**Observation quadcopter with stabilised camera**

**Who and why**
- Police, rescue and survey teams need to watch a site for an hour from one battery.
- A small crew carries the aircraft in a vehicle and flies it from rough ground.

**Flight**
- Carry a 0.6 kg camera payload for 60 minutes in hover.
- Take-off mass 5.9 kg; hover power no more than 550 W.
- Full thrust at least 1.6 times the weight, down to an empty battery.
- Firm yaw control in gusts.
- Survive a level landing at 1 m/s.

**Camera**
- 1080p daylight picture with 10x optical zoom.
- Pan at least 135° each way; look from the horizon to straight down.
- Steady, level picture throughout.
- At least 60 mm above level ground, whichever way it points.
- Payload can be exchanged in the field.

**Size and handling**
- No more than 2.0 m across the propeller tips.
- No packed piece longer than 950 mm.
- Ready to fly in ten minutes, without tools.

**Link and power**
- Encrypted control and video over 5 km at 2.4 GHz.
- Battery must suit our field chargers: lithium-ion, 21.6 V nominal.

**Environment**
- Light rain, dust and grass; -10 to 45 °C.

**Making**
- 150 aircraft a year.
- We and our suppliers cover machining, sheet work, welding, casting, plastic and rubber moulding, thermoforming, several kinds of printing, finishing and electronics assembly. Composites come only as stock sections and catalogue parts.

**Design reasoning**

**An hour in the air sets the rotor size**

Hover power falls as the discs grow. I size for 6.7 kg, my estimate with metal plates. Each rotor then lifts 6.7 × 9.81 / 4 = 16.4 N. A 711 mm propeller sweeps 0.397 m², so the ideal power is 16.4 × √(16.4 / (2 × 1.225 × 0.397)) = 67 W, or 270 W for four. At about half overall efficiency that is 550 W. A 610 mm propeller would need 711/610 times as much, about 640 W, which breaks the limit.

The largest disc that a 2.0 m span allows is about 830 mm, with the tips touching. Packed on its arm it would be about 955 mm long, which is also over the limit. A stock 28 inch propeller on a 525 mm motor radius gives about 1,760 mm over the tips and just over 20 mm between neighbouring discs in plan.

Six rotors in the same span would sweep almost the same total area, 6 × 0.27 = 1.6 m², with two more motors and arms to carry. So the four rotors asked for cost no flight time; their price is no flight after a motor failure. Falling on someone, 6.7 kg can kill, so the manual must forbid flight over people.

**Energy and voltage**

Six cells in series give 6 × 3.6 = 21.6 V. Six in parallel bring the pack to 36 × 3.6 × 5 = 648 Wh. An hour at 550 W uses 85% of it. The pack slides onto rails on top of the hub, opposite the camera. Its cells sit in two sintered holders and are joined by 0.2 mm copper plates. A film heater serves cold starts.

**Motors that turn slowly**

Hover needs about 1,400 rpm and 0.65 N m per rotor. Thrust follows speed squared, so 1,900 rpm gives 30 N and needs 1.2 N m. A 135 rpm/V outrunner gives 0.071 N m/A, so 17 A is enough. Its rated 0.8 N m covers hover. The back voltage at 1,900 rpm is 14.1 V, which leaves 3.9 V for losses when the pack is down to 18 V. A geared motor could be smaller but adds wear and noise; I drive directly. Two 688 bearings carry the shaft, preloaded by a wave washer.

The propellers hang below the arms, so their wash does not strike the arms. Each rocks ±8° on two shoulder screws, which relieves the hub of blade bending in gusts. A rubber buffer levels it at rest.

**Yaw from canted rotors**

Reaction torque alone is weak on a wide, slow aircraft. Canting each motor 7° about its arm adds 16.4 × sin 7° × 0.525 = 1.05 N m to the 0.65 N m of reaction, for 0.7% of lift. The price is handed brackets and domes.

**Arms that come off**

Folding arms need a hinge that is stiff and passes every wire. Plug-in arms need a blind connector but pack flat, so I choose them. With its propeller turned along it, an arm is about 836 mm long.

The tubes are stock carbon, 25 × 25 × 1 mm; flat faces suit the controller and pods. Full thrust plus 5 N of gust is 35 N. At the tube's root that gives 35 × 443 = 15,500 N mm and 21 MPa. The hollow 7075 spigot, 21.93 mm outside and 20 mm inside, sees 49 MPa at the socket's mouth.

Stiffness matters more. I estimate the first arm mode at 39 Hz, above one pulse per turn in hover (23 Hz) and at full thrust (32 Hz). The two-per-turn pulse crosses it near 1,170 rpm, during spin-up and whenever a rotor slows to 0.7 of its hover thrust, as in a descent, so this needs a test held at that speed.

A spring button locks each arm. A key dowel enters before the contacts and sits in opposite upper corners on the two arm pairs, so an arm fits only a socket of its own hand.

**One plate between two arm levels**

If all arms lay level, two full plates would have to clamp them. I put one pair under a 2.5 mm core plate and the other over it, 30.5 mm higher. A narrow strap closes the upper pair and a folded channel the lower. Every socket is held on two faces.

A 1 m/s landing brings 0.5 × 6.7 × 1² = 3.4 J. I estimate 95 N on each foot. The 12 × 1 mm carbon legs lean 35°, so 95 × sin 35° × 322 mm bends them at the socket to about 200 MPa. The core plate may reach 400 MPa, which is why it is 7075, yielding at 503 MPa.

**A third axis that works looking down**

The usual order of pan, roll and tilt keeps its axes apart from the horizon to straight down, but needs a further arm behind the head. I run the side arm straight from pan to tilt, so roll comes last. Along the line of sight, a roll motor would only double the pan axis when the camera looks straight down. I put it under the head, square to the line of sight. Looking down, it takes out the aircraft's roll. Looking at the horizon, it stands vertical and cannot; in the model below, only the video module can level that picture.

Three equal hollow-shaft motors give 0.04 N m rated. Holding the head takes an estimated 0.03 N m, helped by a balance weight. Looms run through the shafts, and stops protect them. Four silicone balls isolate the gimbal, and four keepers catch it if a ball lets go. Unequal rails take the payload one way round only.

**Processes for 150 a year**

Housings are sintered in PA12: no tooling, and clips, bosses and cable ways come in one piece with walls of about 1.2 to 1.5 mm. Flat plates are laser-cut aluminium. The belly channel is 5052, which folds well. Arm sockets, motor brackets and gimbal links are milled, and motor parts turned. Rubber feet justify a simple press mould. Tubes, propellers, motor kits, connectors, camera block and radio are bought.

**Wires, rain and service**

Power and signal leads run inside the arms, with each feed pair twisted to spare the compasses. Each speed controller hangs under its arm with fins in the air. Foam tape seals the hub lid, an O-ring the camera window and a foam gasket the head's back. The hub breathes underneath.

Assembly starts at the core plate: sockets, standoffs and channel, then hub body, leg sockets, radio and power board, strap, flight board and lid. Arms, gimbal and battery are built apart. In the field, arms, legs, battery and payload latch by hand and the antennas screw on by hand. Propellers stay on their arms; changing one takes a key.

**Check against the brief**

- Mass 5.9 kg: missed, at an estimated 6.7 kg. Aluminium plates and sintered shells are part of the cause. By their volumes they weigh only about 1 kg in all, so the milled parts must be lightened too, against a parts list by weight and sparing the core plate; if 0.8 kg cannot be found, I must ask the buyer whether a heavier aircraft will do.
- 60 minutes with 0.6 kg: to be tested; 648 / 550 gives 71 minutes to empty.
- Hover power 550 W: to be tested; the estimate has no margin. At 5.9 kg it would be 550 × (5.9 / 6.7)^1.5 = 455 W, so the mass must come down first.
- Thrust 1.6 times weight: to be tested; 4 × 30 / 65.7 gives 1.8.
- Yaw control: to be tested.
- Landing at 1 m/s: to be tested; the core plate is the weak spot, and must be thicker if it stays bent.
- 1080p and 10x zoom: met by the camera block.
- Pan 135°: met, 150° each way. Horizon to straight down: met, 90° each way.
- Steady, level picture: missed by the gimbal at the horizon, where it cannot take out roll; levelling in the video module is to be tested. Turning the picture there crops it, so the roll motor must move behind the head, between pan and tilt; the further arm's mass, balance and ground clearance have to be worked out.
- Camera clearance 60 mm: met as drawn, over 70 mm at the worst angle; open again once the roll motor moves.
- Payload exchange: met, by rails, a catch and one plug.
- Span 2.0 m: met, about 1,760 mm. Packed length 950 mm: met, 836 mm.
- Ten minutes without tools: to be tested; no step needs a tool.
- Encrypted 2.4 GHz link: met by the radio. Its 5 km range: to be tested, with two antennas.
- 21.6 V lithium-ion: met, 6 × 3.6 V. Whether the field chargers' lead fits the pack's blade connector and its sense pair is still to be asked.
- Rain, dust and temperature: to be tested.
- Grass: not shown. The side propellers' edges come down to about 150 mm above the ground, 120 mm when fully rocked; if the buyer's grass is taller, the legs must be longer.

Two more weaknesses: the canted propellers' lowest edges lie only about 3° (front) and less than 1° (sides) above the level line of sight, so wide views will show blades, and a leg crosses the view on each diagonal. Both stay open: I must work out from the lens's widest angle how far the camera would have to drop, on longer legs, to clear the blades, and ask the buyer whether legs may show in the picture.

The model below still has no lightened parts and the old gimbal order. I hold back its release for the gimbal, and for the mass until it is saved or the buyer has agreed to it.

design.py (build123d, millimetres) builds the pieces and their assembly, and ends with product, the parts list, where each made piece names the folder of its shop programs. Its other words: bodies: what moves as one, the first standing still; joins: how the copies of a body hold; joints: a tree, each at 0 in the pose drawn; holds_by: the pair that keeps a setting, or hand, or load; stops: copies that meet at the end of a range; cables: drawn only; order: each copy with the way it comes from, and how far; show: about six seconds of the product at work; bends: pressed aside as the other moves; yearly: how many are made in a year; spec: the ratings, loads, sizes and flows of such a product; drives: what moves each axis; tools: tool points with their payload; balances: it walks, flies, swims or balances. Part 1 of 4:

FILE: design.py
"""Observation quadcopter: four canted, underslung rotors, a top battery and a three-axis zoom gimbal."""

import math
from functools import cache

from build123d import *


UP = (Align.CENTER, Align.CENTER, Align.MIN)
DOWN = (Align.CENTER, Align.CENTER, Align.MAX)
CUT, KEEP = Mode.SUBTRACT, Mode.INTERSECT


def corners(x, y):
    return [(x, y), (-x, y), (-x, -y), (x, -y)]


def on_circle(d, count=4, start=45):
    return [(d / 2 * math.cos(a), d / 2 * math.sin(a)) for a in (math.radians(start + 360 * k / count) for k in range(count))]


# Airframe. Arms and legs are counted anticlockwise from +X; the second and the fourth arm carry the pods.
HUB_Z = 298  # middle of the core plate above the floor
SOCKET, PLATE_T = 28, 2.5
ARM_STEP = (SOCKET + PLATE_T) / 2  # the plain arms lie this far under the core plate, the pod arms over it
MOTOR_R = 525
MOTOR_DROP = 36  # from the arm's centre line to the top of the rim
CANT = 7  # about the arm, so that thrust adds to the yaw torque
BLADE_ANGLES = (109, 63, 112, 63)  # from each arm
TUBE, TUBE_CORNER = 25, 2
TUBE_WALL = 1  # carbon/epoxy: the arm rings at about 39 Hz, above the rotor's 23 turns a second in hover and 32 at full thrust
TUBE_ROOT, TUBE_END = 82, 514
SHELL = 1.2  # wall of the sintered covers

# Hub shell, from the middle of the core plate. Rows: height, half width, half length.
HUB_ROWS = ((PLATE_T / 2, 77, 78), (13, 81, 80), (24, 83, 81), (52, 83, 81))
HUB_BULGE, HUB_CORNER, HUB_WALL = 5, 14, 1.5
SEAM_Z, SEAM_R = 40, 240  # the seam is an arch across the pod arms
CROWN_Z, CROWN_RX, CROWN_RY, CROWN_EDGE = 51, 185, 600, 2.5

# Battery, from the underside of its floor. Rows: height, half width, half length.
BATTERY_Z = 61
BATTERY_ROWS = ((5, 46, 121), (13, 46, 121), (16, 44.5, 119.5), (82, 44, 119), (83, 43, 118), (92, 42.5, 117.5))
BATTERY_CORNER, BATTERY_EDGE = 9, 3

# Motor dome, from the top of the rim. Rows: height, centre along the arm, radius.
DOME_ROWS = ((0, 0, 43.5), (6, 0, 43), (13, -0.5, 40.5), (21, -3, 35), (30, -8, 27), (40, -15, 20), (50.5, -23, 14.5))
DOME_WALL, DOME_CAP, DOME_NECK = 1.5, -37, -42.5
DOME_SEAM_X, DOME_SEAM_W, DOME_SEAM_DEPTH = -25, 0.8, 0.4  # across the cap
RIM_H, RIM_FOOT_R = 13.5, 42
RIM_SEAT_R, RIM_BEAD = 41.3, 0.75  # its bead snaps into the dome

# Propeller. Rows: radius, leading edge ahead of the centre line, its height, chord, pitch angle, thickness.
PROP_D, PROP_HUB_D, PROP_HUB_H = 711, 34, 7
BLADE_ROWS = ((12, 8, 0, 16, 0, 6), (22, 8.5, 0, 17, 0, 6), (35, 11, -0.5, 22, 1, 6), (50, 14, -0.5, 30, 6, 6), (70, 18, 1, 45, 12, 6),
              (95, 20, 3, 66, 16, 6), (120, 20, 4.5, 78, 17, 6), (150, 20, 6, 78, 16, 5.5), (190, 19, 7.5, 72, 15, 5), (240, 17, 7.5, 62, 13, 4),
              (290, 14, 6, 49, 11, 3), (325, 10, 4.5, 38, 9, 2.5), (345, 6, 3, 30, 8, 2), (PROP_D / 2, 1, 2, 21, 8, 1.5))
PROP_Z = -50.5  # middle of its hub

# Speed controller cover, from the underside of the tube
ESC_R, ESC_DEPTH = 427, 22
ESC_NOSE, ESC_HALF = -77, 55

# Pod, from the top of the tube under its tower. Rows: height, inner end, outer end, width, inner corner.
POD_R = 358
POD_ROWS = ((6, -76, 25, 40, 7), (15, -75, 25, 40, 7), (19, -69, 25, 40, 8), (30, -53, 25, 39, 9), (42, -35, 24, 38, 10),
            (53, -21, 22, 35, 11), (58, -17, 18, 29, 11), (67, -12, 15, 25, 11))

# Antenna bracket, from the top of the tube. Rows: height, length, width.
ANTENNA_R, ANTENNA_TOP = 198, 241
MAST_ROWS = ((4, 32, 24), (10, 26, 22), (24, 20, 19), (53, 20, 19), (54, 22, 21), (64, 22, 21))
WHIP_Z, WHIP_D, WHIP_TIP_D = 24, 14, 8

# Legs, along their own axis from the floor
FOOT_R, LEG_LEAN = 268, 35
LEG_D, LEG_LENGTH, LEG_START = 12, 345, 7
LEG_WALL = 1  # carbon/epoxy
FOOT_D, FOOT_H, SOLE_D = 15, 20, 21

# Gimbal, from where the pan and tilt axes meet
GIMBAL_Z = 146
HEAD_X, HEAD_Z = -15, 5  # the head is offset against the weight of the tilt and roll drives
HEAD_W, HEAD_L, HEAD_H, HEAD_END_H, HEAD_EDGE = 78, 94, 80, 62, 4
LENS_BOSS_D = 69
SPINE_R, SPINE_ROWS = 12, ((-HEAD_L / 2, 36), (-24, 39.3), (0, 39.7))  # ridge from the lens to the crown: place, height

# Fasteners: ISO 273 clearance holes, ISO 261 pitches, heat-set insert lengths
CLEAR = {2: 2.4, 2.5: 2.9, 3: 3.4}
PITCH = {2: 0.4, 2.5: 0.45, 3: 0.5}
INSERT_L, INSERT_GRIP = {2: 3, 2.5: 4, 3: 6}, 0.08
SINK_D = 5.7  # countersink for ISO 10642 M2.5
TAPPING_PILOT, TAPPING_CLEAR = 1.7, 2.5  # for a 2.2 thread-forming screw
RIVET_HOLE, RIVET_HEAD_D, RIVET_HEAD_T = 5, 8, 0.8  # M3 blind rivet nut
GROMMET_L, GROMMET_S = 10, 6  # holes
LEAD_IN = 0.4
GAP = 0.3  # beside a sintered face

# Hub core
STRAP_T = 1.5
SOCKET_L, SOCKET_MOUTH, SOCKET_BORE = 40, 80, 22  # bore H7
SOCKET_SCREWS = [(x, y) for x in (-35, -13) for y in (-11, 11)]  # from the mouth
SOCKET_FLUTE_W, SOCKET_FLUTE_H, SOCKET_WINDOW_D, SOCKET_WINDOW_X, SOCKET_TAP = 15, 1.2, 16, -24, 7
SOCKET_LAND, SOCKET_FLUTE_CORNER = 7, 6.5  # plain faces behind the mouth, for the seal
BUTTON_X, BUTTON_D, BUTTON_DISH, DISH_ANGLE, FINGER_D = -16, 6, 9.6, 120, 15
KEY_AT, KEY_D, KEY_L, KEY_PROUD = (9.4, 9.4), 2.5, 16, 9  # it enters 3 before the connector; on the pod arms it is in the other corner
KEY_SEAT, KEY_HOLE = KEY_D - 0.02, KEY_D + 0.05
STRAP_L, STRAP_Z = 146, ARM_STEP + SOCKET / 2
BELLY_SPAN, BELLY_L, BELLY_W, BELLY_TOP = 152, 78, 32, -1.5
WELL = (40, 40)  # cable well through the core plate
LEG_SCREWS = [(24, 0), (-9, 12.5), (-9, -12.5)]  # from where the leg's axis meets the core plate
LEG_TOP_Z = HUB_Z - PLATE_T / 2
LEG_TOP_R = FOOT_R - LEG_TOP_Z * math.tan(math.radians(LEG_LEAN))
LEG_SEAT = LEG_TOP_Z / math.cos(math.radians(LEG_LEAN)) - LEG_START - LEG_LENGTH
LEG_GRIP, LEG_BUTTON, LEG_BUTTON_D = 30, 16, 4
LEG_BUTTON_HOLE = 4.5  # the button floats in the leg, to find the hole in the sintered socket
LEG_BARREL_D, LEG_CHEEKS, LEG_DISH_R, LEG_DISH_FLOOR = 21, 17, 8, 0.3

# Inside the hub
FLOOR_Z = PLATE_T / 2 + HUB_WALL
SEAM_GAP, GASKET_T, GASKET_W = 2, 3, 3  # foam, squeezed by a third; it keeps rain out, and the hub breathes through its underside
SOCKET_SEAL_Y = 74.5  # inner edge of the same foam round the upper sockets
LID_SCREWS = corners(22, 52)
STANDOFF_AF, STANDOFF_H, STANDOFF_STUD, STANDOFF_TAP = 5.5, 10, 6, 7
PILLAR_Z, DECK_Z, BEAM_Z = STRAP_Z + STRAP_T + STANDOFF_H, 51.5, 45.5
LID_SEAT_Z, LID_BOSS_D = PILLAR_Z + 5, 11
BAY_X = 52
PCB_T = 1.6
POWER_AT, POWER_SIZE, POWER_HOLES, POWER_Z = (-BAY_X, -13), (40, 100), corners(16, 45), 8
POWER_IN, POWER_ARMS, POWER_PAYLOAD = (0, 36), [(13, -8), (13, 22), (13, 8), (13, -22)], (-15.5, 35.5)  # XT90 and XT30 sockets; the payload's faces down
XT90_SIZE, XT90_PITCH, XT90_BACK, XT30_SIZE, XT30_PITCH = (21, 38, 10.5), 10.9, 4, (5.2, 10.2, 15), 5  # mated
XT90_HOLE, XT30_HOLE = 3.8, 1.8
POWER_FLIGHT, POWER_RADIO = (2.4, -45), (14, -34)
RADIO_SIZE, RADIO_HOLES, RADIO_Z = (36, 60, 12), corners(14, 26), 6
RADIO_PAD, RADIO_PAD_X = (16, 26, 6), 58
FLIGHT_SIZE, FLIGHT_HOLES, BOBBIN_H = (38, 70), corners(15, 31), 7
FLIGHT_Z = STRAP_Z + STRAP_T + BOBBIN_H
FLIGHT_ESCS, FLIGHT_PODS = [(15, 8), (-15, 20), (-15, -8), (15, -20)], [(15, 20), (-15, -20)]  # JST GH sockets, side entry
FLIGHT_RADIO, FLIGHT_PAYLOAD, FLIGHT_POWER = (15, -8), (-15, 8), (0, -31)
PAYLOAD_DROP = (POWER_AT[0] + POWER_PAYLOAD[0], POWER_AT[1] + POWER_PAYLOAD[1])
PAYLOAD_SLOT = (XT30_SIZE[0] + 2, XT30_SIZE[1] + 2, 2.5)

# Battery rails, catch and connector
HOOK_Y, HOOK_L, HOOK_X, HOOK_Z = (-40, 40), 16, (17, 20, 23.5), (4.5, 7.5)
KEEL_H, KEEL_X, KEEL_L = BATTERY_Z - DECK_Z, (24, 27), 116
RAIL_PAD_SIZE, RAIL_GAP, RAIL_RAMP = (3, 12, 1.5), 1, 1.2  # foam between lip and hook holds the pack down
CATCH_Y, CATCH_H, CATCH_W = -55, 1.6, 14
CATCH_ROWS = ((-6, 0, 6), (-64, 0, 4), (-92, 2.5, 3))  # place, drop, thickness: 6 N at the tip lifts the barb
OVERTRAVEL = 0.6  # from the latched pack to its stops
BUFFER_D, BUFFER_H, BUFFER_SQUEEZE, BUFFER_Z = 6, 3, 0.4, 5.6  # it keeps the barb against the catch
BLADES_Y, BLADES_SIZE, BLADES_EAR = 38, (30, 12, 8), 2
BLADE_T, BLADE_SLOT, BLADE_PITCH = 0.8, 1.6, 2.8  # the sprung contacts follow the blades further than the rails let the pack move
BLADES_SCREWS = [(x, BLADES_SIZE[1] / 2) for x in (-11.5, 11.5)]

# Inside the battery: 6S6P of 21700 cells in four staggered rows
CELL_D, CELL_L, CELL_BORE, CELL_PITCH = 21.2, 70, 21.6, 22.7  # over the sleeve
CELL_ROWS, CELL_COLUMNS = 4, 9
BATTERY_FLOOR, RIB_Z = 1.6, 6
BUS_T, BUS_W = 0.2, 8  # copper, laser-welded to the cells
CELL_Z = RIB_Z + BUS_T
PACK_TOP = CELL_Z + CELL_L + BUS_T
HOLDER_SIZE, HOLDER_PLAY, PACK_TAPE_L = (83, 216.6, 10), 0.6, 46
HEATER_SIZE, PAD_SIZE, BMS_SIZE = (68, 168, 0.3), (70, 170, 3), (56, 100, 7)
PAD_TOP = PACK_TOP + HEATER_SIZE[2] + PAD_SIZE[2]
BATTERY_SCREWS = corners(36, 112.5)
BATTERY_HOLE, BATTERY_COUNTERBORE = 3.8, 6.5  # 0.8 of room at shank and head takes the unequal shrinkage of base and cover
KEYPAD_SIZE, KEYPAD_Y, KEYPAD_Z, KEYPAD_TAIL = (44, 16, 0.8), 120, 66, 11  # power key and charge lamps on the rear end

# Arm fittings
BOND = 0.1  # glue line
INLAY = TUBE - 2 * TUBE_WALL - 2 * BOND
PLUG_D, PLUG_BORE, PLUG_L, PLUG_BOND_L = SOCKET_BORE - 0.07, 20, 34, 26  # hard anodising of plug and bore leaves 0.02 of play
FLANGE_T = TUBE_ROOT - SOCKET_MOUTH
# Arm connector: pin diameter and places. Throttle: signal and ground. Pod: 5 V, TX, RX, SCL, SDA and ground.
CONTACTS = {"plus": (3.5, [(5.5, 2)]), "minus": (3.5, [(-5.5, 2)]), "coax": (2.5, [(-6, -2.5)]), "throttle": (0.8, [(6, -1.5), (6, -3.5)]),
            "pod": (0.8, [(y, z) for y in (-2, 0, 2) for z in (-2, -4)])}
SHROUD_BORE, SHROUD_L, SHROUD_LIP, CONTACT_L, ARM_HALF_L, HUB_HALF_FLANGE = 17.4, 5, 1, 5, 10.5, 1.5
LOCK_D, LOCK_L, LOCK_HOLE = 2.5, 4, 2.6  # a set screw in each half stands in a plain hole of plug or socket, and holds and clocks it
ARM_LOCK, HUB_LOCK = (-26.2, 10.7), (-37.5, 12.5)  # along the arm from the mouth, and the screw's top
TUBE_SNIPE = 9  # the upper corner that the dome's slope takes off
END_X = TUBE_END - MOTOR_R
BRACKET_W, BRACKET_BOND_L, BRACKET_NECK, BRACKET_TOP, BRACKET_BORE = 21.8, 30, 4, 15.5, 13
DOME_SCREW_X, DOME_SCREW_Z, TOE_Z = 29, 19, 11
NOTCH_X = -24  # centre of the dome's round notch over the tube's side

# Rotor motor 7008, along its axis from the top of the rim
BASE_TOP, BASE_FLOOR, BASE_D, BASE_POCKET_D = 9, 6, 46, 41.5
PILOT_D, PILOT_H = 18, 1.5
BASE_SCREWS = corners(14, 6.5)
BEARING_BORE, BEARING_D, BEARING_W = 8, 16, 5  # 688
SEAT_D = BEARING_D - 0.01  # N7, for the lower bearing, which takes the thrust; retaining compound holds the ring when the base is warm
FLOAT_D = BEARING_D + 0.02  # the upper ring slides on a wave washer, which preloads the pair with 20 N
WAVE_D, WAVE_BORE, WAVE_T, WAVE_H, WAVE_FREE = 15.6, 12.8, 0.2, 0.9, 1.9
BOSS_D, BOSS_BORE, BOSS_END = 20, 14, -9
VENT_D, VENTS = 8, [p for a in (70, 110) for p in on_circle(31, 2, a)]
BEARING_Z = (BASE_TOP - BEARING_W, BOSS_END)
STATOR_D, STATOR_BORE, STATOR_H, SLOTS, POLES = 70, 44, 8, 24, 28
RING_D, RING_BORE, RING_TOP, RING_END = 78, 75, 1, -12
BELL_WEB, BELL_LIP, BELL_HUB_D, BELL_END, BELL_SPOKES = 2, 2, 29, -20, 6
SHAFT_SHOULDER_D, SHAFT_PRESS, SHAFT_TIP_D, SHAFT_TAP = 10, 0.04, 6, 9
SHAFT_D, SHAFT_TOP = BEARING_BORE - 0.01, BASE_TOP - 0.2
COLLAR_D, COLLAR_T = 10.5, 2
SPACER_BORE, SPACER_L = 8.1, BEARING_Z[0] - BEARING_Z[1] - BEARING_W

# Propeller coupling
WHEEL_D, WHEEL_RIM, WHEEL_HUB_D, WHEEL_T = 77, 2.5, 44, 2
POST_PCD, POST_H = 23, 12
FORK_Z = BELL_END - WHEEL_T - POST_H
FORK_D, FORK_BORE, FORK_FLOOR, FORK_SKEW = 35, 30, 3, 45
FORK_GAP, FORK_SPAN, FORK_LEG_W, FORK_H = 38.5, 45, 9, 28
FORK_EYE_D, FORK_EYE_Z = 3, -6.5
PROP_PCD, PROP_BORE = 20, 6  # stock propeller face: 4 x M3 round a 6 mm bore
PIN_D, PIN_L, PIN_THREAD, PIN_HEAD = 4, 5, 5, (6, 2)
BUSH_D, BUSH_L, BUSH_FLANGE_D, BUSH_FLANGE_T = 5.5, 4, 9.5, 0.75
CARRIER_D, CARRIER_T, CARRIER_SPIGOT, CARRIER_TAP = 27, 6, 4, 7.5
CARRIER_L = FORK_GAP - 2 * BUSH_FLANGE_T - 0.2
CARRIER_Z = PROP_Z - PROP_HUB_H / 2
PIN_Z = CARRIER_Z - CARRIER_T / 2
TEETER = 8  # each way on the pins, until the propeller's hub meets the fork's cup
HUB_RISE = PROP_HUB_D / 2 * math.sin(math.radians(TEETER)) + (PROP_HUB_H + CARRIER_T / 2) * math.cos(math.radians(TEETER))
FORK_CUP_H = round(FORK_Z - PIN_Z - HUB_RISE, 1)
CENTRING_D, CENTRING_H = 12, 11  # rubber buffer that levels the propeller at rest, squeezed by 1
# The carrier's toes pass beside the fork's legs; of the other hand or upside down they strike the legs' heels
TOE_Y, HEEL_Y, HEEL_H = (6.5, 9), 8.5, 22.5

# Speed controller
ESC_SCREWS = [(-49.5, 0), (49.5, 0)]
SINK_SIZE, FIN_PITCH, FIN_T, FIN_H, FINS = (107, 22.2, 1.5), 4.7, 1, 4, 20
LAND_H, LAND_L = 0.4, 6  # the board's seats, which set the squeeze of the pad
ESC_SIZE, ESC_HOLES = (90, 21), [(-9 * FIN_PITCH, 0), (9 * FIN_PITCH, 0)]
ESC_PAD = (77, 20, 0.5)
ESC_Z = -ESC_DEPTH + SINK_SIZE[2] + LAND_H
ESC_FEED_X, ESC_FEED_Y, ESC_SIGNAL = -41.8, 7, (-20.6, -7.8)  # wire pads
ESC_PHASES = [(x, 1) for x in (-1, 15, 31)]
FEED_SIZE, FEED_X, FEED_Z = (16, 5.5, 9), -16, -3  # XT30 (2+2) socket in the cover's roof, under a slot in the tube
PHASE_SIZE, PHASE_AT = (12, 5.2, 9), (7.2, -9)  # MR30 socket in its end wall
PLUG_NOSE, PLUG_BODY = 5, 7  # of the plugs for both

# On the pod arms
MAST_SCREWS, MAST_FLANGE_L = [(-22, 0), (22, 0)], 58
SMA_D, SMA_PITCH, SMA_KNURL, MAST_FLOOR = 6.35, 25.4 / 36, 7, 4  # SMA jack, 1/4-36 UNS
POD_SCREWS = [(x, y) for x in (-55, -16) for y in (-15.5, 15.5)]
POD_FEED_X = -64
GNSS_SCREWS = [(-42, 0), (-18, 0)]
SADDLE_T = POD_ROWS[0][0]

# Payload mount and damped frame
MOUNT_TOP = HUB_Z - STRAP_Z - STRAP_T - GIMBAL_Z
MOUNT_SIZE, MOUNT_Z, MOUNT_WALL, MOUNT_ROOF = (42, 46), 98, 1.5, 3.5
MOUNT_RAIL, MOUNT_SCREWS = 2.5, corners(16, 7)
RAILS_X, SHOE_FLARE = (-25, 23.5), 1.5  # unequal rails take the shoe one way round only
BARB_X, BARB_WAY = (10, 15.3), 3.5  # the shoe's barb, and the height of its notch in the rear wall
ENCODER_SIZE, ENCODER_SCREWS = (26, 36, 9.5), [(0, -14), (0, 14)]
ENCODER_Z = MOUNT_TOP - MOUNT_ROOF - ENCODER_SIZE[2]
VIDEO_Z, MOUNT_WELL_D = MOUNT_TOP - MOUNT_ROOF - 6, 14  # cable ways
DAMPERS, DAMPER_HOLE = corners(52, 30), 6
FRAME_SIZE, FRAME_T, LOWER_Z, UPPER_Z = (118, 74), 1.5, 77, 87
FRAME_WELL_D = 44
KEEPERS, KEEPER_W, KEEPER_T, KEEPER_PLAY = corners(38, 33), 12, 2, 2  # they catch the upper plate if a damper lets go
SHOE_SCREWS, SHOE_EAR = corners(19, 31.5), 2
CONTROL_AT, CONTROL_SIZE = (-76, -12), (22, 32, 28)
CONTROL_SCREWS = [(0, -11), (0, 11)]

# Gimbal links
DRIVE_D, DRIVE_H, DRIVE_CASE_H, DRIVE_BORE, DRIVE_TAP = 35, 16, 7, 7, 4.5
DRIVE_SCREWS, WAY_D = on_circle(20), 9
PAN_Z, PAN_ARM_T, PAN_HUB_D = 74, 3.5, 30
PAN_BEAM_X, PAN_BEAM_T = 13, 7.5
GROOVE_W, GROOVE_H, PAN_GROOVE_END, ROLL_GROOVE_END = 5, 3.5, 52, 23.5  # for the looms
CAN_D, CAN_BORE, CAN_FLOOR = 39, 36.6, 2  # the cups over the motors
CAP_FLANGE_D, CAP_FLANGE_T, CAP_SCREWS = 53, 3.5, on_circle(46)
# Stops up to three degrees past each range keep a hand from winding up the looms
PAN_STOP, PAN_STOP_D, PAN_STOP_H = [(-23.5, 0)], 4.5, 3
TILT_STOP_X, TILT_STOP_Z = 50, 11
ROLL_STOP_W, ROLL_STOP_H, ROLL_STOP_X = 6, 4, -2.4
SIDE_X, SIDE_W, SIDE_TOP, SIDE_TAP = (57, 65), 18, PAN_Z - PAN_BEAM_T, 7
SIDE_SCREWS = [(sum(SIDE_X) / 2, y) for y in (-5, 5)]
SIDE_WAY_Z, SIDE_WEB, SIDE_CHANNEL_W = 50, 1.5, 10
TILT_X, TILT_CAP_H = 52, 5  # output face of the tilt motor
CAN_END = TILT_X + DRIVE_H + CAN_FLOOR
YOKE_T, YOKE_W = 5, 20
BUSH_RECESS_D = 12  # for the flange of the yoke's cable bush
YOKE_REACH = TILT_X - YOKE_T - HEAD_X
# The roll motor stands under the head, square to the tilt axis and to the line of sight. From the middle of the head:
ROLL_Z, ROLL_RIM, ROLL_ARM_T = -36, -41, 8  # its output face, and the top of its cup and arm
ROLL_END = ROLL_Z - DRIVE_H - CAN_FLOOR
YOKE_SCREWS = [(y, ROLL_RIM - ROLL_ARM_T / 2) for y in (-6.2, 6.2)]
HEAD_PLATE_SIZE, HEAD_PLATE_SCREWS = (54, 27, 2.5), corners(23, 7)
IMU_SIZE, IMU_AT = (12, 12, 3), (0, 10)  # on top of the zoom block
WEIGHT_SIZE, WEIGHT_Z = (46, 19, 4), 15  # balance weight on the back, against lens and bezel
BACK_T, BACK_SCREWS, BACK_BOSS_L = 2, corners(25, 33), 9.5
BACK_GASKET, BACK_OPENING, BACK_REBATE = (75, 60.4, 1.5), (69, 54.4), 1  # foam, squeezed by a third
BEZEL_D, BEZEL_BORE, BEZEL_T, BEZEL_FLARE, BEZEL_SEAT = 64, 43, 4, 1.5, 3
BEZEL_SCREWS, TAB_W, TAB_R = on_circle(56), 8, 25
WINDOW_D, WINDOW_T, WINDOW_SUNK = 48, 1.5, 0.2
SEAL_BORE, SEAL_CORD, SEAL_SEAT = 44, 2.5, 1.8  # O-ring, squeezed by a fifth
SEAL_D = SEAL_BORE + 2 * SEAL_CORD
ZOOM_SIZE, ZOOM_Y, ZOOM_SCREWS = (36, 40), (-43, -24, 19), [(0, -12), (0, 8)]
PLINTH_SIZE, PLINTH_SEAT = (24, 7), 3


def level(z):
    return Plane.XY.offset(z)


def turned(profile, mode=Mode.ADD):
    """Revolves (radius, z) corners about Z."""
    revolve(Face(Wire.make_polygon([(r, 0, z) for r, z in profile])), Axis.Z, mode=mode)


def block(x, y, z, mode=Mode.ADD):
    """A box between limits; a single number is a width about the middle."""
    (x0, x1), (y0, y1), (z0, z1) = (sorted(v) if isinstance(v, tuple) else (-v / 2, v / 2) for v in (x, y, z))
    add(Solid.make_box(x1 - x0, y1 - y0, z1 - z0, Plane((x0, y0, z0))), mode=mode)


def bosses(points, d, z0, z1, plane=Plane.XY, mode=Mode.ADD):
    """Cylinders square to a plane, from z0 to z1."""
    add([Solid.make_cylinder(d / 2, abs(z1 - z0), Plane(plane.from_local_coords((*p, min(z0, z1))), plane.x_dir, plane.z_dir)) for p in points], mode=mode)


def holes(points, d, z0, z1, plane=Plane.XY):
    bosses(points, d, z0, z1, plane, CUT)


CENTRE = [(0, 0)]
ALONG_X = Plane.YZ  # points are (y, z), heights are x
ALONG_Y = Plane.ZX  # points are (z, x), heights are y


# Outer shapes


def hub_plan(z, half_x, half_y, inset):
    x, y, cx, cy = half_x - inset, half_y - inset, half_x - inset - HUB_BULGE, half_y - inset - HUB_BULGE
    with BuildSketch(level(z)) as plan:
        with BuildLine():
            for s in (1, -1):
                ThreePointArc((s * cx, -cy), (s * x, 0), (s * cx, cy))
                ThreePointArc((-cx, s * cy), (0, s * y), (cx, s * cy))
        make_face()
        fillet(plan.vertices(), HUB_CORNER - inset)
    return plan.sketch.face()


@cache
def hub_skin(inset=0.0):
    with BuildPart() as skin:
        loft([hub_plan(*row, inset) for row in HUB_ROWS[:-1]])
        extrude(hub_plan(*HUB_ROWS[-2], inset), HUB_ROWS[-1][0] - HUB_ROWS[-2][0], dir=(0, 0, 1))
    return skin.part


@cache
def under_seam(lift=0.0):
    with BuildPart() as arch:
        bosses([(SEAM_Z - SEAM_R, 0)], 2 * (SEAM_R + lift), -100, 100, ALONG_Y)
    return arch.part.rotate(Axis((0, 0, SEAM_Z - SEAM_R), (0, 1, 0)), 180)


@cache
def lid_skin(inset=0.0):
    with BuildPart() as skin:
        for y in (-90, 0, 90):
            top = CROWN_Z - inset - y**2 / (2 * CROWN_RY)
            eaves = top - 90**2 / (2 * CROWN_RX)
            with BuildSketch(Plane.XZ.offset(y)):
                with BuildLine():
                    Bezier((-90, eaves), (0, 2 * top - eaves), (90, eaves))
                    Polyline((90, eaves), (90, -1), (-90, -1), (-90, eaves))
                make_face()
        loft()
        extrude(hub_plan(0, *HUB_ROWS[-1][1:], inset), HUB_ROWS[-1][0], dir=(0, 0, 1), mode=KEEP)
        fillet(skin.faces().sort_by(Axis.Z)[-1].edges(), CROWN_EDGE - inset)
    return skin.part


@cache
def battery_skin(inset=0.0):
    with BuildPart() as skin:
        for k, (z, x, y) in enumerate(BATTERY_ROWS):
            with BuildSketch(level(z - inset * (k > 2))):
                RectangleRounded(2 * (x - inset), 2 * (y - inset), BATTERY_CORNER - inset + x - BATTERY_ROWS[2][1])
        loft(ruled=True)
        fillet(skin.faces().sort_by(Axis.Z)[-1].edges(), BATTERY_EDGE - inset)
    return skin.part


@cache
def dome_skin(inside=False):
    """An oblique bell whose sections turn from the motor's cant to the level of the tube."""
    top = DOME_ROWS[-1][0]
    with BuildPart() as skin:
        for z, x, r in DOME_ROWS:
            with BuildSketch(Plane(Rot(CANT * min(1, (top - z) / 30), 0, 0) * Pos(x, 0, z) * Rot(0, 0, 180))):
                Circle(r - inside * DOME_WALL * (1.3 if z > 15 else 1.1))
        loft()
    return skin.part


def pod_plan(z, inner, outer, width, corner, inset=0.0):
    r = width / 2 - inset
    with BuildSketch(level(z)) as plan:
        with BuildLine():
            nose = outer - width / 2
            FilletPolyline((nose, r), (inner + 1.7 * inset, r), (inner + 1.7 * inset, -r), (nose, -r), radius=corner - inset)
            ThreePointArc((nose, -r), (nose + r, 0), (nose, r))
        make_face()
    return plan.sketch.face()


@cache
def pod_skin(inset=0.0):
    plans = [pod_plan(z - inset * (z == POD_ROWS[-1][0]), *row, inset) for z, *row in POD_ROWS]
    with BuildPart() as skin:
        loft(plans[:2])  # skirt
        loft(plans[1:-1])  # fairing and shoulder
        loft(plans[-2:])  # cap
    return skin.part


@cache
def mast_skin():
    with BuildPart() as skin:
        for z, length, width in MAST_ROWS:
            with BuildSketch(level(z)):
                RectangleRounded(length, width, 4)
        loft(ruled=True)
    return skin.part


@cache
def head_skin(inset=0.0):
    y, z, crown = HEAD_L / 2, HEAD_END_H / 2 - inset, HEAD_H / 2 - inset
    with BuildPart() as skin:
        with BuildSketch(Plane.YZ):
            with BuildLine():
                for s in (1, -1):
                    ThreePointArc((-y, s * z), (0, s * crown), (y, s * z))
                    Line((s * y, -z), (s * y, z))
            make_face()
        extrude(amount=HEAD_W / 2 - inset, both=True)
        fillet(skin.edges().filter_by(GeomType.CIRCLE), HEAD_EDGE - inset)
        if not inset:
            fillet(skin.faces().sort_by(Axis.Y)[0].edges(), HEAD_EDGE / 2)
        bosses(CENTRE, LENS_BOSS_D - 2 * inset, -y, 0, ALONG_Y)
    return skin.part


def aerofoil(r, ahead, height, chord, pitch, thickness):
    """A cambered section at radius r, round-edged at the root."""
    root = max(0, 1 - pitch / 15) if r < 70 else 0
    c, s = math.cos(math.radians(pitch)), math.sin(math.radians(pitch))
    points = []
    for k in range(-8, 9):
        u = (1 - math.cos(math.pi * k / 8.5)) / 2
        half = thickness * ((1 - root) * 1.3 * math.sqrt(u) * (1 - u) + root * math.sqrt(u * (1 - u))) + 0.3 * u
        v = (1 - root) * 0.14 * chord * u * (1 - u) + math.copysign(half, k)
        points.append(Vector(r, ahead - u * chord * c - v * s, height - u * chord * s + v * c))
    return Wire([Edge.make_spline(points, parameters=list(range(17))), Edge.make_line(points[-1], points[0])])


@cache
def blade():
    return Solid.make_loft([aerofoil(*row) for row in BLADE_ROWS])


def spun(points, angle):
    c, s = math.cos(math.radians(angle)), math.sin(math.radians(angle))
    return [(x * c - y * s, x * s + y * c) for x, y in points]


def shifted(points, dx, dy=0):
    return [(x + dx, y + dy) for x, y in points]


def socket_screws(*arms):
    return [p for k in arms for p in spun(shifted(SOCKET_SCREWS, SOCKET_MOUTH), 90 * k)]


def insert_holes(points, d, z, way=-1, plane=Plane.XY):
    holes(points, d + 1 - INSERT_GRIP, z, z + way * (INSERT_L[d] + 1), plane)


def pierce(points, d):
    with Locations(*points):
        Circle(d / 2, mode=CUT)


def rims(part, d):
    """The circular edges of one diameter."""
    return part.edges().filter_by(GeomType.CIRCLE).filter_by(lambda e: abs(e.radius - d / 2) < 1e-4)


def other_hand(part):
    with BuildPart() as mirrored:
        mirror(part, Plane.XZ)
    return mirrored.part


def ramp(plane, corners, width, mode=Mode.ADD):
    """A prism on a polygon, half its width to each side of the plane."""
    extrude(plane * Face(Wire.make_polygon(corners)), width / 2, both=True, mode=mode)


def spoked_windows(inner_d, outer_d, count, spoke, corner):
    with BuildSketch() as windows:
        Circle(outer_d / 2)
        Circle(inner_d / 2, mode=CUT)
        with PolarLocations(outer_d / 2, count):
            Rectangle(outer_d, spoke, mode=CUT)
        fillet(windows.vertices(), corner)
    return windows.sketch


ALL_LEG_SCREWS = [p for k in range(4) for p in spun(shifted(LEG_SCREWS, LEG_TOP_R), 45 + 90 * k)]
BUTTON_R = SOCKET_MOUTH + BUTTON_X


# Hub


def make_core_plate():
    quarter = [(SOCKET_MOUTH, -15), (SOCKET_MOUTH, 15), (66, 66)]
    with BuildPart() as plate:
        with BuildSketch() as plan:
            Polygon(*[p for k in range(4) for p in spun(quarter, 90 * k)], align=None)
            fillet(plan.vertices(), 5)
            RectangleRounded(*WELL, 8, mode=CUT)
            with Locations(PAYLOAD_DROP):
                RectangleRounded(*PAYLOAD_SLOT, mode=CUT)
            pierce([(0, BUTTON_R), (0, -BUTTON_R)], FINGER_D)
            pierce(socket_screws(0, 1, 2, 3), CLEAR[2.5])
            pierce(ALL_LEG_SCREWS + LID_SCREWS, CLEAR[3])
        extrude(amount=PLATE_T)
    return plate.part


def make_top_strap():
    x, y = LID_SCREWS[0]
    with BuildPart() as strap:
        with BuildSketch() as plan:
            Rectangle(SOCKET + 2, STRAP_L)
            Rectangle(*FLIGHT_SIZE)
            with Locations((0, y), (0, -y)):  # ears that tie the standoffs
                Rectangle(2 * x + 8, 10)
            fillet(plan.vertices(), 1.5)
            RectangleRounded(20, 56, 6, mode=CUT)
            pierce([(0, y + 4), (0, -y - 4)], FINGER_D)
            pierce(socket_screws(1, 3), CLEAR[2.5])
            pierce(FLIGHT_HOLES, CLEAR[2])
            pierce(LID_SCREWS, CLEAR[3])
        extrude(amount=STRAP_T)
    return strap.part


def belly_web():
    with BuildSketch() as web:
        RectangleRounded(BELLY_SPAN, SOCKET, 3)
        Rectangle(BELLY_L, BELLY_W - 2 * STRAP_T)
        pierce([(BUTTON_R, 0), (-BUTTON_R, 0)], FINGER_D)
        pierce(socket_screws(0, 2) + MOUNT_SCREWS, CLEAR[2.5])
        pierce(CENTRE, GROMMET_L)
    return web.sketch


def make_belly_channel():
    height = STRAP_Z + STRAP_T + BELLY_TOP
    with BuildPart() as channel:
        with BuildSketch(Plane.YZ):
            with Locations((0, height)):
                RectangleRounded(BELLY_W + 2 * STRAP_T, 2 * height, 2 * STRAP_T)
                RectangleRounded(BELLY_W, 2 * (height - STRAP_T), STRAP_T, mode=CUT)
            Rectangle(2 * BELLY_W, 2 * height, mode=KEEP)
            Rectangle(BELLY_W - 2 * STRAP_T, 2 * height, mode=CUT)
        extrude(amount=BELLY_L / 2, both=True)  # flanges
        extrude(belly_web(), STRAP_T)
    return channel.part


def make_arm_socket():
    half = SOCKET / 2
    with BuildPart() as socket:
        block((-SOCKET_L, 0), SOCKET, SOCKET)
        holes(CENTRE, SOCKET_BORE, -SOCKET_L, 0, ALONG_X)
        holes([KEY_AT], KEY_HOLE, -KEY_PROUD - 1, 0, ALONG_X)
        chamfer([rims(socket, d).sort_by(Axis.X)[-1] for d in (SOCKET_BORE, KEY_HOLE)], LEAD_IN)
        for s in (1, -1):
            with BuildSketch(level(s * half)), Locations((-SOCKET_LAND, 0)):
                RectangleRounded(2 * SOCKET_L, SOCKET_FLUTE_W, SOCKET_FLUTE_CORNER, align=(Align.MAX, Align.CENTER))
            extrude(amount=-s * SOCKET_FLUTE_H, mode=CUT)
            holes(SOCKET_SCREWS, 2.5, s * half, s * (half - SOCKET_TAP))
        with Locations(Pos(BUTTON_X, 0, SOCKET_FLUTE_H - half) * Rot(180, 0, 0)):  # dished for a fingertip
            CounterSinkHole(BUTTON_D / 2 + 0.05, BUTTON_DISH / 2, half, DISH_ANGLE)
        holes([(HUB_LOCK[0], 0)], LOCK_HOLE, 0, half)
        holes([(0, SOCKET_WINDOW_X)], SOCKET_WINDOW_D, -half, half, ALONG_Y)
    return socket.part


def make_pod_arm_socket():
    return other_hand(make_arm_socket())


def make_hub_body():
    power, radio = shifted(POWER_HOLES, *POWER_AT), shifted(RADIO_HOLES, BAY_X)
    seat_w, seat_z, seat_y = SOCKET + 2 * SEAM_GAP, STRAP_Z + SEAM_GAP, SOCKET_SEAL_Y + GASKET_W + GAP
    with BuildPart() as room:
        add(hub_skin(HUB_WALL))
        add(under_seam(-SEAM_GAP - HUB_WALL), mode=KEEP)  # leaves the gasket's ledge
        block(200, 200, (0, FLOOR_Z), CUT)
    with BuildPart() as collars:
        for s in (1, -1):
            block(seat_w + 2 * HUB_WALL, (s * (SOCKET_SEAL_Y - GAP), s * 90), (FLOOR_Z, seat_z + HUB_WALL))
        add(hub_skin(HUB_WALL / 2), mode=KEEP)
    with BuildPart() as body:
        add(hub_skin())
        add(under_seam(-SEAM_GAP), mode=KEEP)
        add(room.part, mode=CUT)
        extrude(hub_plan(20, *HUB_ROWS[-1][1:], GASKET_W + 0.5), SEAM_Z, dir=(0, 0, 1), mode=CUT)
        add(collars.part)
        for points, top in ((power, POWER_Z), (radio, RADIO_Z)):
            bosses(points, 6.5, FLOOR_Z, top)
            insert_holes(points, 2.5, top)
        block(SOCKET + 2 * GAP, 200, (0, STRAP_Z + GAP), CUT)  # over the upper sockets
        for s in (1, -1):
            block(seat_w, (s * (SOCKET_SEAL_Y - 1), s * seat_y), (0, seat_z), CUT)  # seat for the seal
            block(seat_w, (s * SOCKET_SEAL_Y, s * 90), (0, 9), CUT)  # drain in front of it
        holes(socket_screws(0, 2), 5.5, 0, FLOOR_Z + 0.5)  # round the lower sockets' screw heads
        holes(LID_SCREWS, STANDOFF_AF + 3.5, 0, FLOOR_Z)
        holes(ALL_LEG_SCREWS, CLEAR[3], 0, FLOOR_Z)
        with BuildSketch(), Locations(PAYLOAD_DROP):
            RectangleRounded(*PAYLOAD_SLOT)
        extrude(amount=FLOOR_Z, mode=CUT)
        with Locations((RADIO_PAD_X, 0)):
            block(RADIO_PAD[0] + 1, RADIO_PAD[1] + 1, (0, FLOOR_Z), CUT)
    return body.part


def make_hub_lid():
    plug_y = BLADES_Y + OVERTRAVEL + BLADES_SIZE[1] / 2
    plug_screws = [(x, plug_y) for x, _ in BLADES_SCREWS]
    with BuildPart() as room:
        add(lid_skin(HUB_WALL))
        extrude(hub_plan(0, *HUB_ROWS[-1][1:], GASKET_W + 0.5), DECK_Z, dir=(0, 0, 1), mode=KEEP)  # leaves a rim as wide as the gasket
        holes(LID_SCREWS, LID_BOSS_D, PILLAR_Z, DECK_Z)  # leaves the screw bosses
        holes(plug_screws, 5.5, DECK_Z - 6.5, DECK_Z)
        for x, y in LID_SCREWS:
            u, v = math.copysign(1, x), math.copysign(1, y)
            block((0, 4 * x), (y - HUB_WALL / 2, y + HUB_WALL / 2), (0, DECK_Z), CUT)  # leaves a rib out to the gasket
            block((u * HOOK_X[0], u * KEEL_X[1]), (v * (HOOK_Y[1] - HOOK_L / 2), y), (BEAM_Z, DECK_Z), CUT)  # a block from the hook to its boss
            block((x - HUB_WALL, x + HUB_WALL), (0, y), (BEAM_Z, DECK_Z), CUT)  # and a beam on to the next
    with BuildPart() as lid:
        add(lid_skin())
        with BuildSketch(level(DECK_Z)):  # deck for the battery
            RectangleRounded(2 * KEEL_X[1] + 3, KEEL_L + 2, 5)
        extrude(amount=-8)
        add(room.part, mode=CUT)
        add(under_seam(), mode=CUT)
        for y in HOOK_Y:
            front, low = y - HOOK_L / 2, DECK_Z + HOOK_Z[0]
            for s in (1, -1):
                block((s * HOOK_X[0], s * HOOK_X[1]), (front, front + HOOK_L), (DECK_Z, DECK_Z + HOOK_Z[1]))
                side = [(front, low + RAIL_RAMP), (front + 2 * RAIL_RAMP, low), (front + HOOK_L, low), (front + HOOK_L, DECK_Z + HOOK_Z[1]), (front, DECK_Z + HOOK_Z[1])]
                ramp(ALONG_X.offset(s * (HOOK_X[1] + HOOK_X[2]) / 2), side, HOOK_X[2] - HOOK_X[1])
        block(CATCH_W, (CATCH_Y - 3, CATCH_Y), (DECK_Z, DECK_Z + CATCH_H + GAP))
        seat = BUFFER_H - BUFFER_SQUEEZE
        block(CATCH_W, (seat, seat + 4), (DECK_Z, BATTERY_Z - 0.7))  # post for the buffer
        holes(LID_SCREWS, LID_BOSS_D, 0, PILLAR_Z)  # the ribs clear the standoffs
        holes(LID_SCREWS, 6.2, LID_SEAT_Z, DECK_Z)
        holes(LID_SCREWS, CLEAR[3], PILLAR_Z, LID_SEAT_Z)
        holes(plug_screws, TAPPING_PILOT, DECK_Z - 5.5, DECK_Z)
        with BuildSketch(level(DECK_Z)), Locations((0, plug_y)):
            SlotOverall(16, 8)
        extrude(amount=-8, mode=CUT)
    return lid.part


def make_leg_socket():
    along = Plane(Rot(0, 180 - LEG_LEAN, 0))  # z runs down the leg, x points inward
    bore = LEG_D + GAP
    with BuildPart() as socket:
        with BuildSketch():
            Polygon(*LEG_SCREWS, align=None)
            offset(amount=5)
        extrude(amount=-8)
        with BuildSketch(Plane.XZ) as cheeks:
            Polygon((4, -2), (22, -28), (56, -33), (60, -28), (27, -2), align=None)
            fillet(cheeks.vertices().sort_by(Axis.X)[-2:], 2.5)
            pierce([(33.5, -17)], 8)
        extrude(amount=LEG_CHEEKS / 2, both=True)
        block((31, 62), LEG_CHEEKS - 7, (-40, 0), CUT)
        bosses(CENTRE, LEG_BARREL_D, 0, LEG_SEAT + LEG_GRIP, along)
        block(60, 60, (0, 10), CUT)
        holes(CENTRE, bore, LEG_SEAT, LEG_SEAT + 2 * LEG_GRIP, along)
        with Locations(along.offset(LEG_SEAT + LEG_GRIP)):
            Cone(bore / 2, LEG_D / 2 + 0.7, 0.6, align=DOWN, mode=CUT)
            Cylinder(LEG_D / 2 + 0.7, LEG_GRIP, align=UP, mode=CUT)
        with Locations(along.offset(LEG_SEAT + LEG_BUTTON)):
            holes(CENTRE, LEG_BUTTON_D + GAP, 0, LEG_D, ALONG_X)
            with Locations((bore / 2 + LEG_DISH_FLOOR + LEG_DISH_R, 0)):  # dished for a fingertip
                Sphere(LEG_DISH_R, mode=CUT)
        insert_holes(LEG_SCREWS, 3, 0)
    return socket.part


def make_leg():
    with BuildPart() as leg:
        bosses(CENTRE, LEG_D, 0, LEG_LENGTH)
        holes(CENTRE, LEG_D - 2 * LEG_WALL, 0, LEG_LENGTH)
        holes([(0, LEG_LENGTH - LEG_BUTTON)], LEG_BUTTON_HOLE, -LEG_D, 0, ALONG_X)
    return leg.part


def foot_skin():
    floor = Plane(Rot(0, LEG_LEAN, 0))
    with BuildPart() as foot:
        with BuildSketch(floor):
            Ellipse(SOLE_D / 2 + 1, SOLE_D / 2 - 1)
        with BuildSketch(level(LEG_START + 2)):
            Circle(FOOT_D / 2)
        loft()
        bosses(CENTRE, FOOT_D, LEG_START + 2, FOOT_H)
    return foot.part


def make_foot():
    with BuildPart() as foot:
        add(foot_skin())
        holes(CENTRE, LEG_D, LEG_START, FOOT_H)
    return foot.part


# Battery


def cell_at(row, column):
    return ((row - (CELL_ROWS - 1) / 2) * CELL_PITCH * math.sin(math.radians(60)), (column - (CELL_COLUMNS - 1) / 2 + (row % 2 - 0.5) / 2) * CELL_PITCH)


CELLS = [(row, column) for row in range(CELL_ROWS) for column in range(CELL_COLUMNS)]


def make_battery_base():
    seam, half_x, half_y = BATTERY_ROWS[0]
    lip_x, lip_y = half_x - SHELL - GAP, half_y - SHELL - GAP
    plug_y = BLADES_Y - BLADES_SIZE[1] / 2
    plug_screws = [(x, plug_y) for x, _ in BLADES_SCREWS]
    with BuildPart() as base:
        with BuildSketch():
            RectangleRounded(2 * half_x - 1, 2 * half_y - 1, BATTERY_CORNER + 1)
        extrude(amount=seam)
        chamfer(base.faces().sort_by(Axis.Z)[0].edges(), 0.8)
        with BuildSketch():
            RectangleRounded(2 * lip_x, 2 * lip_y, BATTERY_CORNER + 0.2)
        extrude(amount=seam + 4)
        with BuildSketch(level(BATTERY_FLOOR)):
            RectangleRounded(2 * (lip_x - SHELL), 2 * (lip_y - SHELL), BATTERY_CORNER - 1)
        extrude(amount=10, mode=CUT)
        with Locations(*BATTERY_SCREWS):
            block(24, 16, (seam, 10), CUT)  # the lip stops short of the cover's bosses
        bosses(BATTERY_SCREWS, 9, BATTERY_FLOOR, seam)
        for row in range(CELL_ROWS):  # ribs under the cells
            with Locations((cell_at(row, 0)[0], 0)):
                block(SHELL, 2 * lip_y - 1, (BATTERY_FLOOR, seam))
                block(SHELL, HOLDER_SIZE[1] - 6, (seam, RIB_Z))
        side, end, top = HOLDER_SIZE[0] / 2 + HOLDER_PLAY, HOLDER_SIZE[1] / 2 + SEAM_GAP, CELL_Z + 6.5
        for s in (1, -1):  # stops with a lead-in round the lower cell holder, which has foam on its ends
            for y in (-80, 0, 80):
                ramp(Plane.XZ.offset(y), [(s * u, z) for u, z in ((side, BATTERY_FLOOR), (side, top - 3), (side + 1.2, top), (lip_x, top), (lip_x, BATTERY_FLOOR))], 2)
            for x in (-16, 16):
                ramp(ALONG_X.offset(x), [(s * v, z) for v, z in ((end, BATTERY_FLOOR), (end, top - 2), (end + 2, top + 2), (end + 3, top + 2), (lip_y - 1, BATTERY_FLOOR))], 6)
        for s in (1, -1):  # keels, with lips that slide under the lid's hooks up to a stop
            block((s * KEEL_X[0], s * KEEL_X[1]), KEEL_L, (-KEEL_H, 0))
            for y in HOOK_Y:
                lip, stop = (s * (HOOK_X[1] + GAP), s * KEEL_X[0]), y - HOOK_L / 2 - OVERTRAVEL
                block(lip, (stop, y + HOOK_L / 2), (-KEEL_H, HOOK_Z[0] - RAIL_GAP - KEEL_H))
                block(lip, (stop - 3, stop), (-KEEL_H, 0))
        z, barb = CATCH_H + 1 - KEEL_H, GAP - KEEL_H  # catch: a finger lifts its tip
        over, under = [(y, z - drop + t) for y, drop, t in CATCH_ROWS], [(y, z - drop) for y, drop, _ in CATCH_ROWS[:0:-1]]
        ramp(ALONG_X, [(0, 0), (CATCH_ROWS[0][0], 0), *over, *under, (CATCH_Y, z), (CATCH_Y, barb), (CATCH_Y + 2, barb), (CATCH_Y + 9, z), (0, z)], CATCH_W)
        bosses(plug_screws, 5.5, BATTERY_FLOOR, RIB_Z)
        holes(plug_screws, TAPPING_PILOT, 0, RIB_Z - 1)
        with BuildSketch(), Locations((0, plug_y)):
            SlotOverall(16, 8)
        extrude(amount=BATTERY_FLOOR, mode=CUT)
        holes(BATTERY_SCREWS, BATTERY_HOLE, 0, seam)
        holes(BATTERY_SCREWS, BATTERY_COUNTERBORE, 0, seam - 2)
    return base.part


def make_battery_cover():
    seam = BATTERY_ROWS[0][0]
    with BuildPart() as inner:
        with BuildSketch(level(seam)):
            for x, y in BATTERY_SCREWS:
                with Locations((x + math.copysign(4, x), y + math.copysign(4, y))):
                    RectangleRounded(16, 16, 4)
        extrude(amount=8.5)
        with Locations((0, -80), (0, 80)):  # ribs that press the pack down through its foam pad
            for x in ((-50, -26), (26, 50)):
                block(x, 2, (PAD_TOP - 0.9, 100))
        add(battery_skin(SHELL / 2), mode=KEEP)
    with BuildPart() as cover:
        add(battery_skin())
        add(battery_skin(SHELL), mode=CUT)
        add(inner.part)
        with BuildSketch(ALONG_Y.offset(KEYPAD_Y)), Locations((KEYPAD_Z, 0)):  # land for the power key
            RectangleRounded(KEYPAD_SIZE[1] + 3, KEYPAD_SIZE[0] + 3, 4)
        extrude(amount=-1.5)
        block((KEYPAD_TAIL - 4, KEYPAD_TAIL + 4), (KEYPAD_Y - 4, KEYPAD_Y), (KEYPAD_Z - 1.5, KEYPAD_Z + 1.5), CUT)
        insert_holes(BATTERY_SCREWS, 3, seam, 1)
    return cover.part


def make_cell_holder():
    with BuildPart() as holder:
        with BuildSketch():
            RectangleRounded(*HOLDER_SIZE[:2], 11)
            pierce([cell_at(*cell) for cell in CELLS], CELL_BORE)
        extrude(amount=HOLDER_SIZE[2])
    return holder.part

def bus_plate(rows, columns):
    """A ladder of strip over a block of cells, from the middle of the first."""
    x0, y0 = cell_at(0, 0)
    links = [((r, 0), (r, columns - 1)) for r in range(rows)] + [((r, c), (r + 1, c)) for r in range(rows - 1) for c in range(columns)]
    with BuildPart() as plate:
        with BuildSketch():
            for a, b in links:
                a, b = (Vector(cell_at(*cell)) - (x0, y0) for cell in (a, b))
                SlotCenterPoint((a + b) / 2, b, BUS_W)
        extrude(amount=BUS_T)
    return plate.part


def make_series_bus():
    return bus_plate(2, 6)


def make_cross_bus():
    return bus_plate(4, 3)


def make_terminal_bus():
    return bus_plate(2, 3)


# Arms


def tube_holes(pods):
    """(distance from the hub's axis, side, diameter); the side is 1 on top."""
    under = [(ESC_R + x, -1, RIVET_HOLE) for x, _ in ESC_SCREWS]
    over = [(ANTENNA_R + x, 1, RIVET_HOLE) for x, _ in MAST_SCREWS] + [(ANTENNA_R, 1, GROMMET_S), (POD_R + POD_FEED_X, 1, GROMMET_S)]
    return under + over * pods


def arm_tube(pods):
    with BuildPart() as tube:
        with BuildSketch(Plane.YZ):
            RectangleRounded(TUBE, TUBE, TUBE_CORNER)
            RectangleRounded(TUBE - 2 * TUBE_WALL, TUBE - 2 * TUBE_WALL, TUBE_CORNER - TUBE_WALL, mode=CUT)
        extrude(amount=TUBE_END - TUBE_ROOT)
        with BuildSketch(Plane.XZ), Locations((TUBE_END - TUBE_ROOT, TUBE / 2)):
            RegularPolygon(TUBE_SNIPE, 4)
        extrude(amount=TUBE, both=True, mode=CUT)
        for r, side, d in tube_holes(pods):
            holes([(r - TUBE_ROOT, 0)], d, 0, side * TUBE)
        with BuildSketch(), Locations((ESC_R + FEED_X - TUBE_ROOT, 0)):  # for the controller's plug
            RectangleRounded(FEED_SIZE[0] + 3, FEED_SIZE[1] + 2.5, 3)
        extrude(amount=-TUBE, mode=CUT)
    return tube.part


def make_plain_tube():
    return arm_tube(False)


def make_pod_tube():
    return arm_tube(True)


def make_arm_plug():
    with BuildPart() as plug:
        bosses(CENTRE, PLUG_D, -PLUG_L, 0, ALONG_X)
        chamfer(plug.faces().sort_by(Axis.X)[0].edges(), LEAD_IN)
        with BuildSketch(Plane.YZ):
            RectangleRounded(TUBE, TUBE, TUBE_CORNER)
        extrude(amount=FLANGE_T)
        with BuildSketch(Plane.YZ.offset(FLANGE_T)):
            RectangleRounded(INLAY, INLAY, TUBE_CORNER)
        extrude(amount=PLUG_BOND_L)
        chamfer(plug.faces().sort_by(Axis.X)[-1].edges(), LEAD_IN)
        holes(CENTRE, PLUG_BORE, -PLUG_L, FLANGE_T + PLUG_BOND_L, ALONG_X)
        holes([(BUTTON_X, 0)], BUTTON_D + 0.3, -PLUG_D, 0)
        holes([(ARM_LOCK[0], 0)], LOCK_HOLE, 0, PLUG_D)
        holes([KEY_AT], KEY_SEAT, 0, KEY_L - KEY_PROUD, ALONG_X)
    return plug.part


def make_pod_arm_plug():
    return other_hand(make_arm_plug())


def make_bracket_ccw():
    """Bonded into the tube's end; its foot is faced at the motor's cant."""
    low, high, heel, neck = MOTOR_DROP - INLAY / 2, MOTOR_DROP + INLAY / 2, END_X - BRACKET_BOND_L, END_X + BRACKET_NECK
    canted, toe = Plane(Rot(CANT, 0, 0)), DOME_SCREW_X + 4
    with BuildPart() as bracket:
        with BuildSketch(Plane.XZ) as side:
            Polygon((heel, high), (heel, low), (END_X, low), (END_X, BRACKET_TOP), (-19, BRACKET_TOP), (-19, 7), (19, 7), (23, TOE_Z), (toe, TOE_Z), (toe, BRACKET_TOP),
                    (neck, BRACKET_TOP), (neck, high - TUBE_SNIPE - BRACKET_NECK), (END_X - TUBE_SNIPE, high), align=None)
            fillet(side.vertices().filter_by(lambda v: abs(v.Y - BRACKET_TOP) < 0.01 and END_X - 1 < v.X < 0), 3.5)
            fillet(side.vertices().sort_by_distance((23, TOE_Z))[0], 3.5)
            chamfer(side.vertices().group_by(Axis.X)[0], 0.8)
            pierce([(END_X - 3.5, low)], 7)  # relief for the tube's end
            with Locations((heel + 11, MOTOR_DROP)):
                RectangleRounded(18, INLAY - 4, 4, mode=CUT)
        extrude(amount=BRACKET_W / 2, both=True)
        with Locations(canted):
            block(60, 40, (0, BASE_TOP), CUT)
        holes(CENTRE, PILOT_D, BASE_TOP, BASE_TOP + PILOT_H + 0.5, canted)
        holes(CENTRE, BRACKET_BORE, BASE_TOP, BRACKET_TOP + 5, canted)
        holes(BASE_SCREWS, 3, BASE_TOP, BRACKET_TOP + 4, canted)
        holes([(DOME_SCREW_X, 0)], 2.5, BASE_TOP, BRACKET_TOP)
    return bracket.part


def make_bracket_cw():
    return other_hand(make_bracket_ccw())


def dome_notch(grow):
    with BuildPart() as notch:
        with BuildSketch(Plane.XZ), Locations((NOTCH_X - 20, MOTOR_DROP)):
            SlotCenterToCenter(40, TUBE + 2 * grow)
        extrude(amount=50, both=True)
    return notch.part


@cache
def make_dome_ccw():
    canted, top = Plane(Rot(CANT, 0, 0)), DOME_ROWS[-1][0]
    tube_top, screw = MOTOR_DROP + TUBE / 2 + GAP, [(DOME_SCREW_X, 0)]
    with BuildPart() as room:
        add(dome_skin(inside=True))
        block(100, 100, (MOTOR_DROP + 4, top + 5), CUT)
        add(dome_notch(GAP + DOME_WALL), mode=CUT)
        holes(CENTRE, 100, -1, 4, canted)  # leaves the rim's seat
        with BuildSketch(level(BRACKET_TOP)), Locations((DOME_SCREW_X + 8, 0)):  # leaves the screw's boss
            SlotCenterToCenter(16, 8.5)
        extrude(amount=top, mode=CUT)
    with BuildPart() as dome:
        add(dome_skin())
        block((DOME_CAP, NOTCH_X), TUBE + 1, (MOTOR_DROP, top))  # cap over the tube
        block((-60, DOME_CAP), 60, (MOTOR_DROP, top), CUT)
        block((DOME_NECK, NOTCH_X), TUBE + 2 * (GAP + DOME_WALL), (7, MOTOR_DROP - TUBE / 2))  # neck over the phase leads
        add(dome_notch(GAP), mode=CUT)
        add(room.part, mode=CUT)
        with BuildSketch(Plane.XZ):  # channel by which it drops over tube and bracket
            neck = END_X + BRACKET_NECK + 0.5
            Polygon((-60, -10), (neck, -10), (neck, tube_top - TUBE_SNIPE - BRACKET_NECK), (END_X - TUBE_SNIPE + 0.4, tube_top + 0.1), (-60, tube_top + 0.1), align=None)
        extrude(amount=TUBE / 2 + GAP, both=True, mode=CUT)
        holes(CENTRE, 2 * RIM_SEAT_R, -1, 4.2, canted)
        holes(CENTRE, 2 * (RIM_SEAT_R + RIM_BEAD + 0.1), 1.7, 4.2, canted)  # groove for the rim's bead
        block((DOME_SEAM_X, DOME_SEAM_X + DOME_SEAM_W), 60, (top - DOME_SEAM_DEPTH, top), CUT)
        holes(screw, CLEAR[2.5], BRACKET_TOP, top)
        holes(screw, 5, DOME_SCREW_Z, top)
    return dome.part


def make_dome_cw():
    return other_hand(make_dome_ccw())


def make_rim():
    r = DOME_ROWS[0][2]
    lip, bead = RIM_SEAT_R - 0.1, RIM_SEAT_R + RIM_BEAD
    with BuildPart() as rim:
        turned([(r, 0), (lip, 0), (lip, 2.1), (bead, 2.1), (bead, 2.6), (lip - 0.2, 3.9), (lip - SHELL, 3.9), (lip - SHELL, -1), (r - SHELL - 0.3, -3),
                (RIM_FOOT_R - SHELL, -RIM_H), (RIM_FOOT_R, -RIM_H)])
    return rim.part


def make_motor_base():
    with BuildPart() as base:
        pilot, top, seat = PILOT_D / 2 - 0.02, BASE_TOP + PILOT_H, STATOR_BORE / 2 - 0.02
        turned([(0, top), (pilot, top), (pilot, BASE_TOP), (BASE_D / 2, BASE_TOP), (BASE_D / 2, 0), (seat, 0), (seat, BOSS_END + LEAD_IN), (seat - LEAD_IN, BOSS_END), (0, BOSS_END)])
        holes(CENTRE, BOSS_BORE, BOSS_END, top)
        holes(CENTRE, FLOAT_D, BEARING_Z[0] - WAVE_H, top)
        holes(CENTRE, SEAT_D, BOSS_END, BOSS_END + BEARING_W)
        chamfer([rims(base, SEAT_D).sort_by(Axis.Z)[0], rims(base, FLOAT_D).sort_by(Axis.Z)[-1]], 0.3)
        turned([(BOSS_D / 2, BOSS_END), (BASE_POCKET_D / 2, BOSS_END), (BASE_POCKET_D / 2, BASE_FLOOR), (BOSS_D / 2, BASE_FLOOR)], CUT)
        holes(BASE_SCREWS, CLEAR[3], BASE_FLOOR, BASE_TOP)
        holes(VENTS, VENT_D, BASE_FLOOR, BASE_TOP)
    return base.part


def make_motor_bell():
    lip, web = RING_BORE / 2 - 0.02, RING_END - BELL_WEB
    with BuildPart() as bell:
        turned([(0, RING_END), (lip - 1.5, RING_END), (lip - 1.5, RING_END + BELL_LIP), (lip, RING_END + BELL_LIP), (lip, RING_END), (RING_D / 2, RING_END),
                (RING_D / 2, web), (BELL_HUB_D / 2, web), (BELL_HUB_D / 2, BELL_END), (0, BELL_END)])
        extrude(Pos(0, 0, web) * spoked_windows(BELL_HUB_D + 4, RING_BORE - 5, BELL_SPOKES, 5, 3.5), BELL_WEB, mode=CUT)
        holes(CENTRE, BEARING_BORE, BELL_END, RING_END)
        chamfer(rims(bell, BEARING_BORE).sort_by(Axis.Z)[-1], LEAD_IN)
        holes(on_circle(POST_PCD), 3, BELL_END, RING_END)
    return bell.part
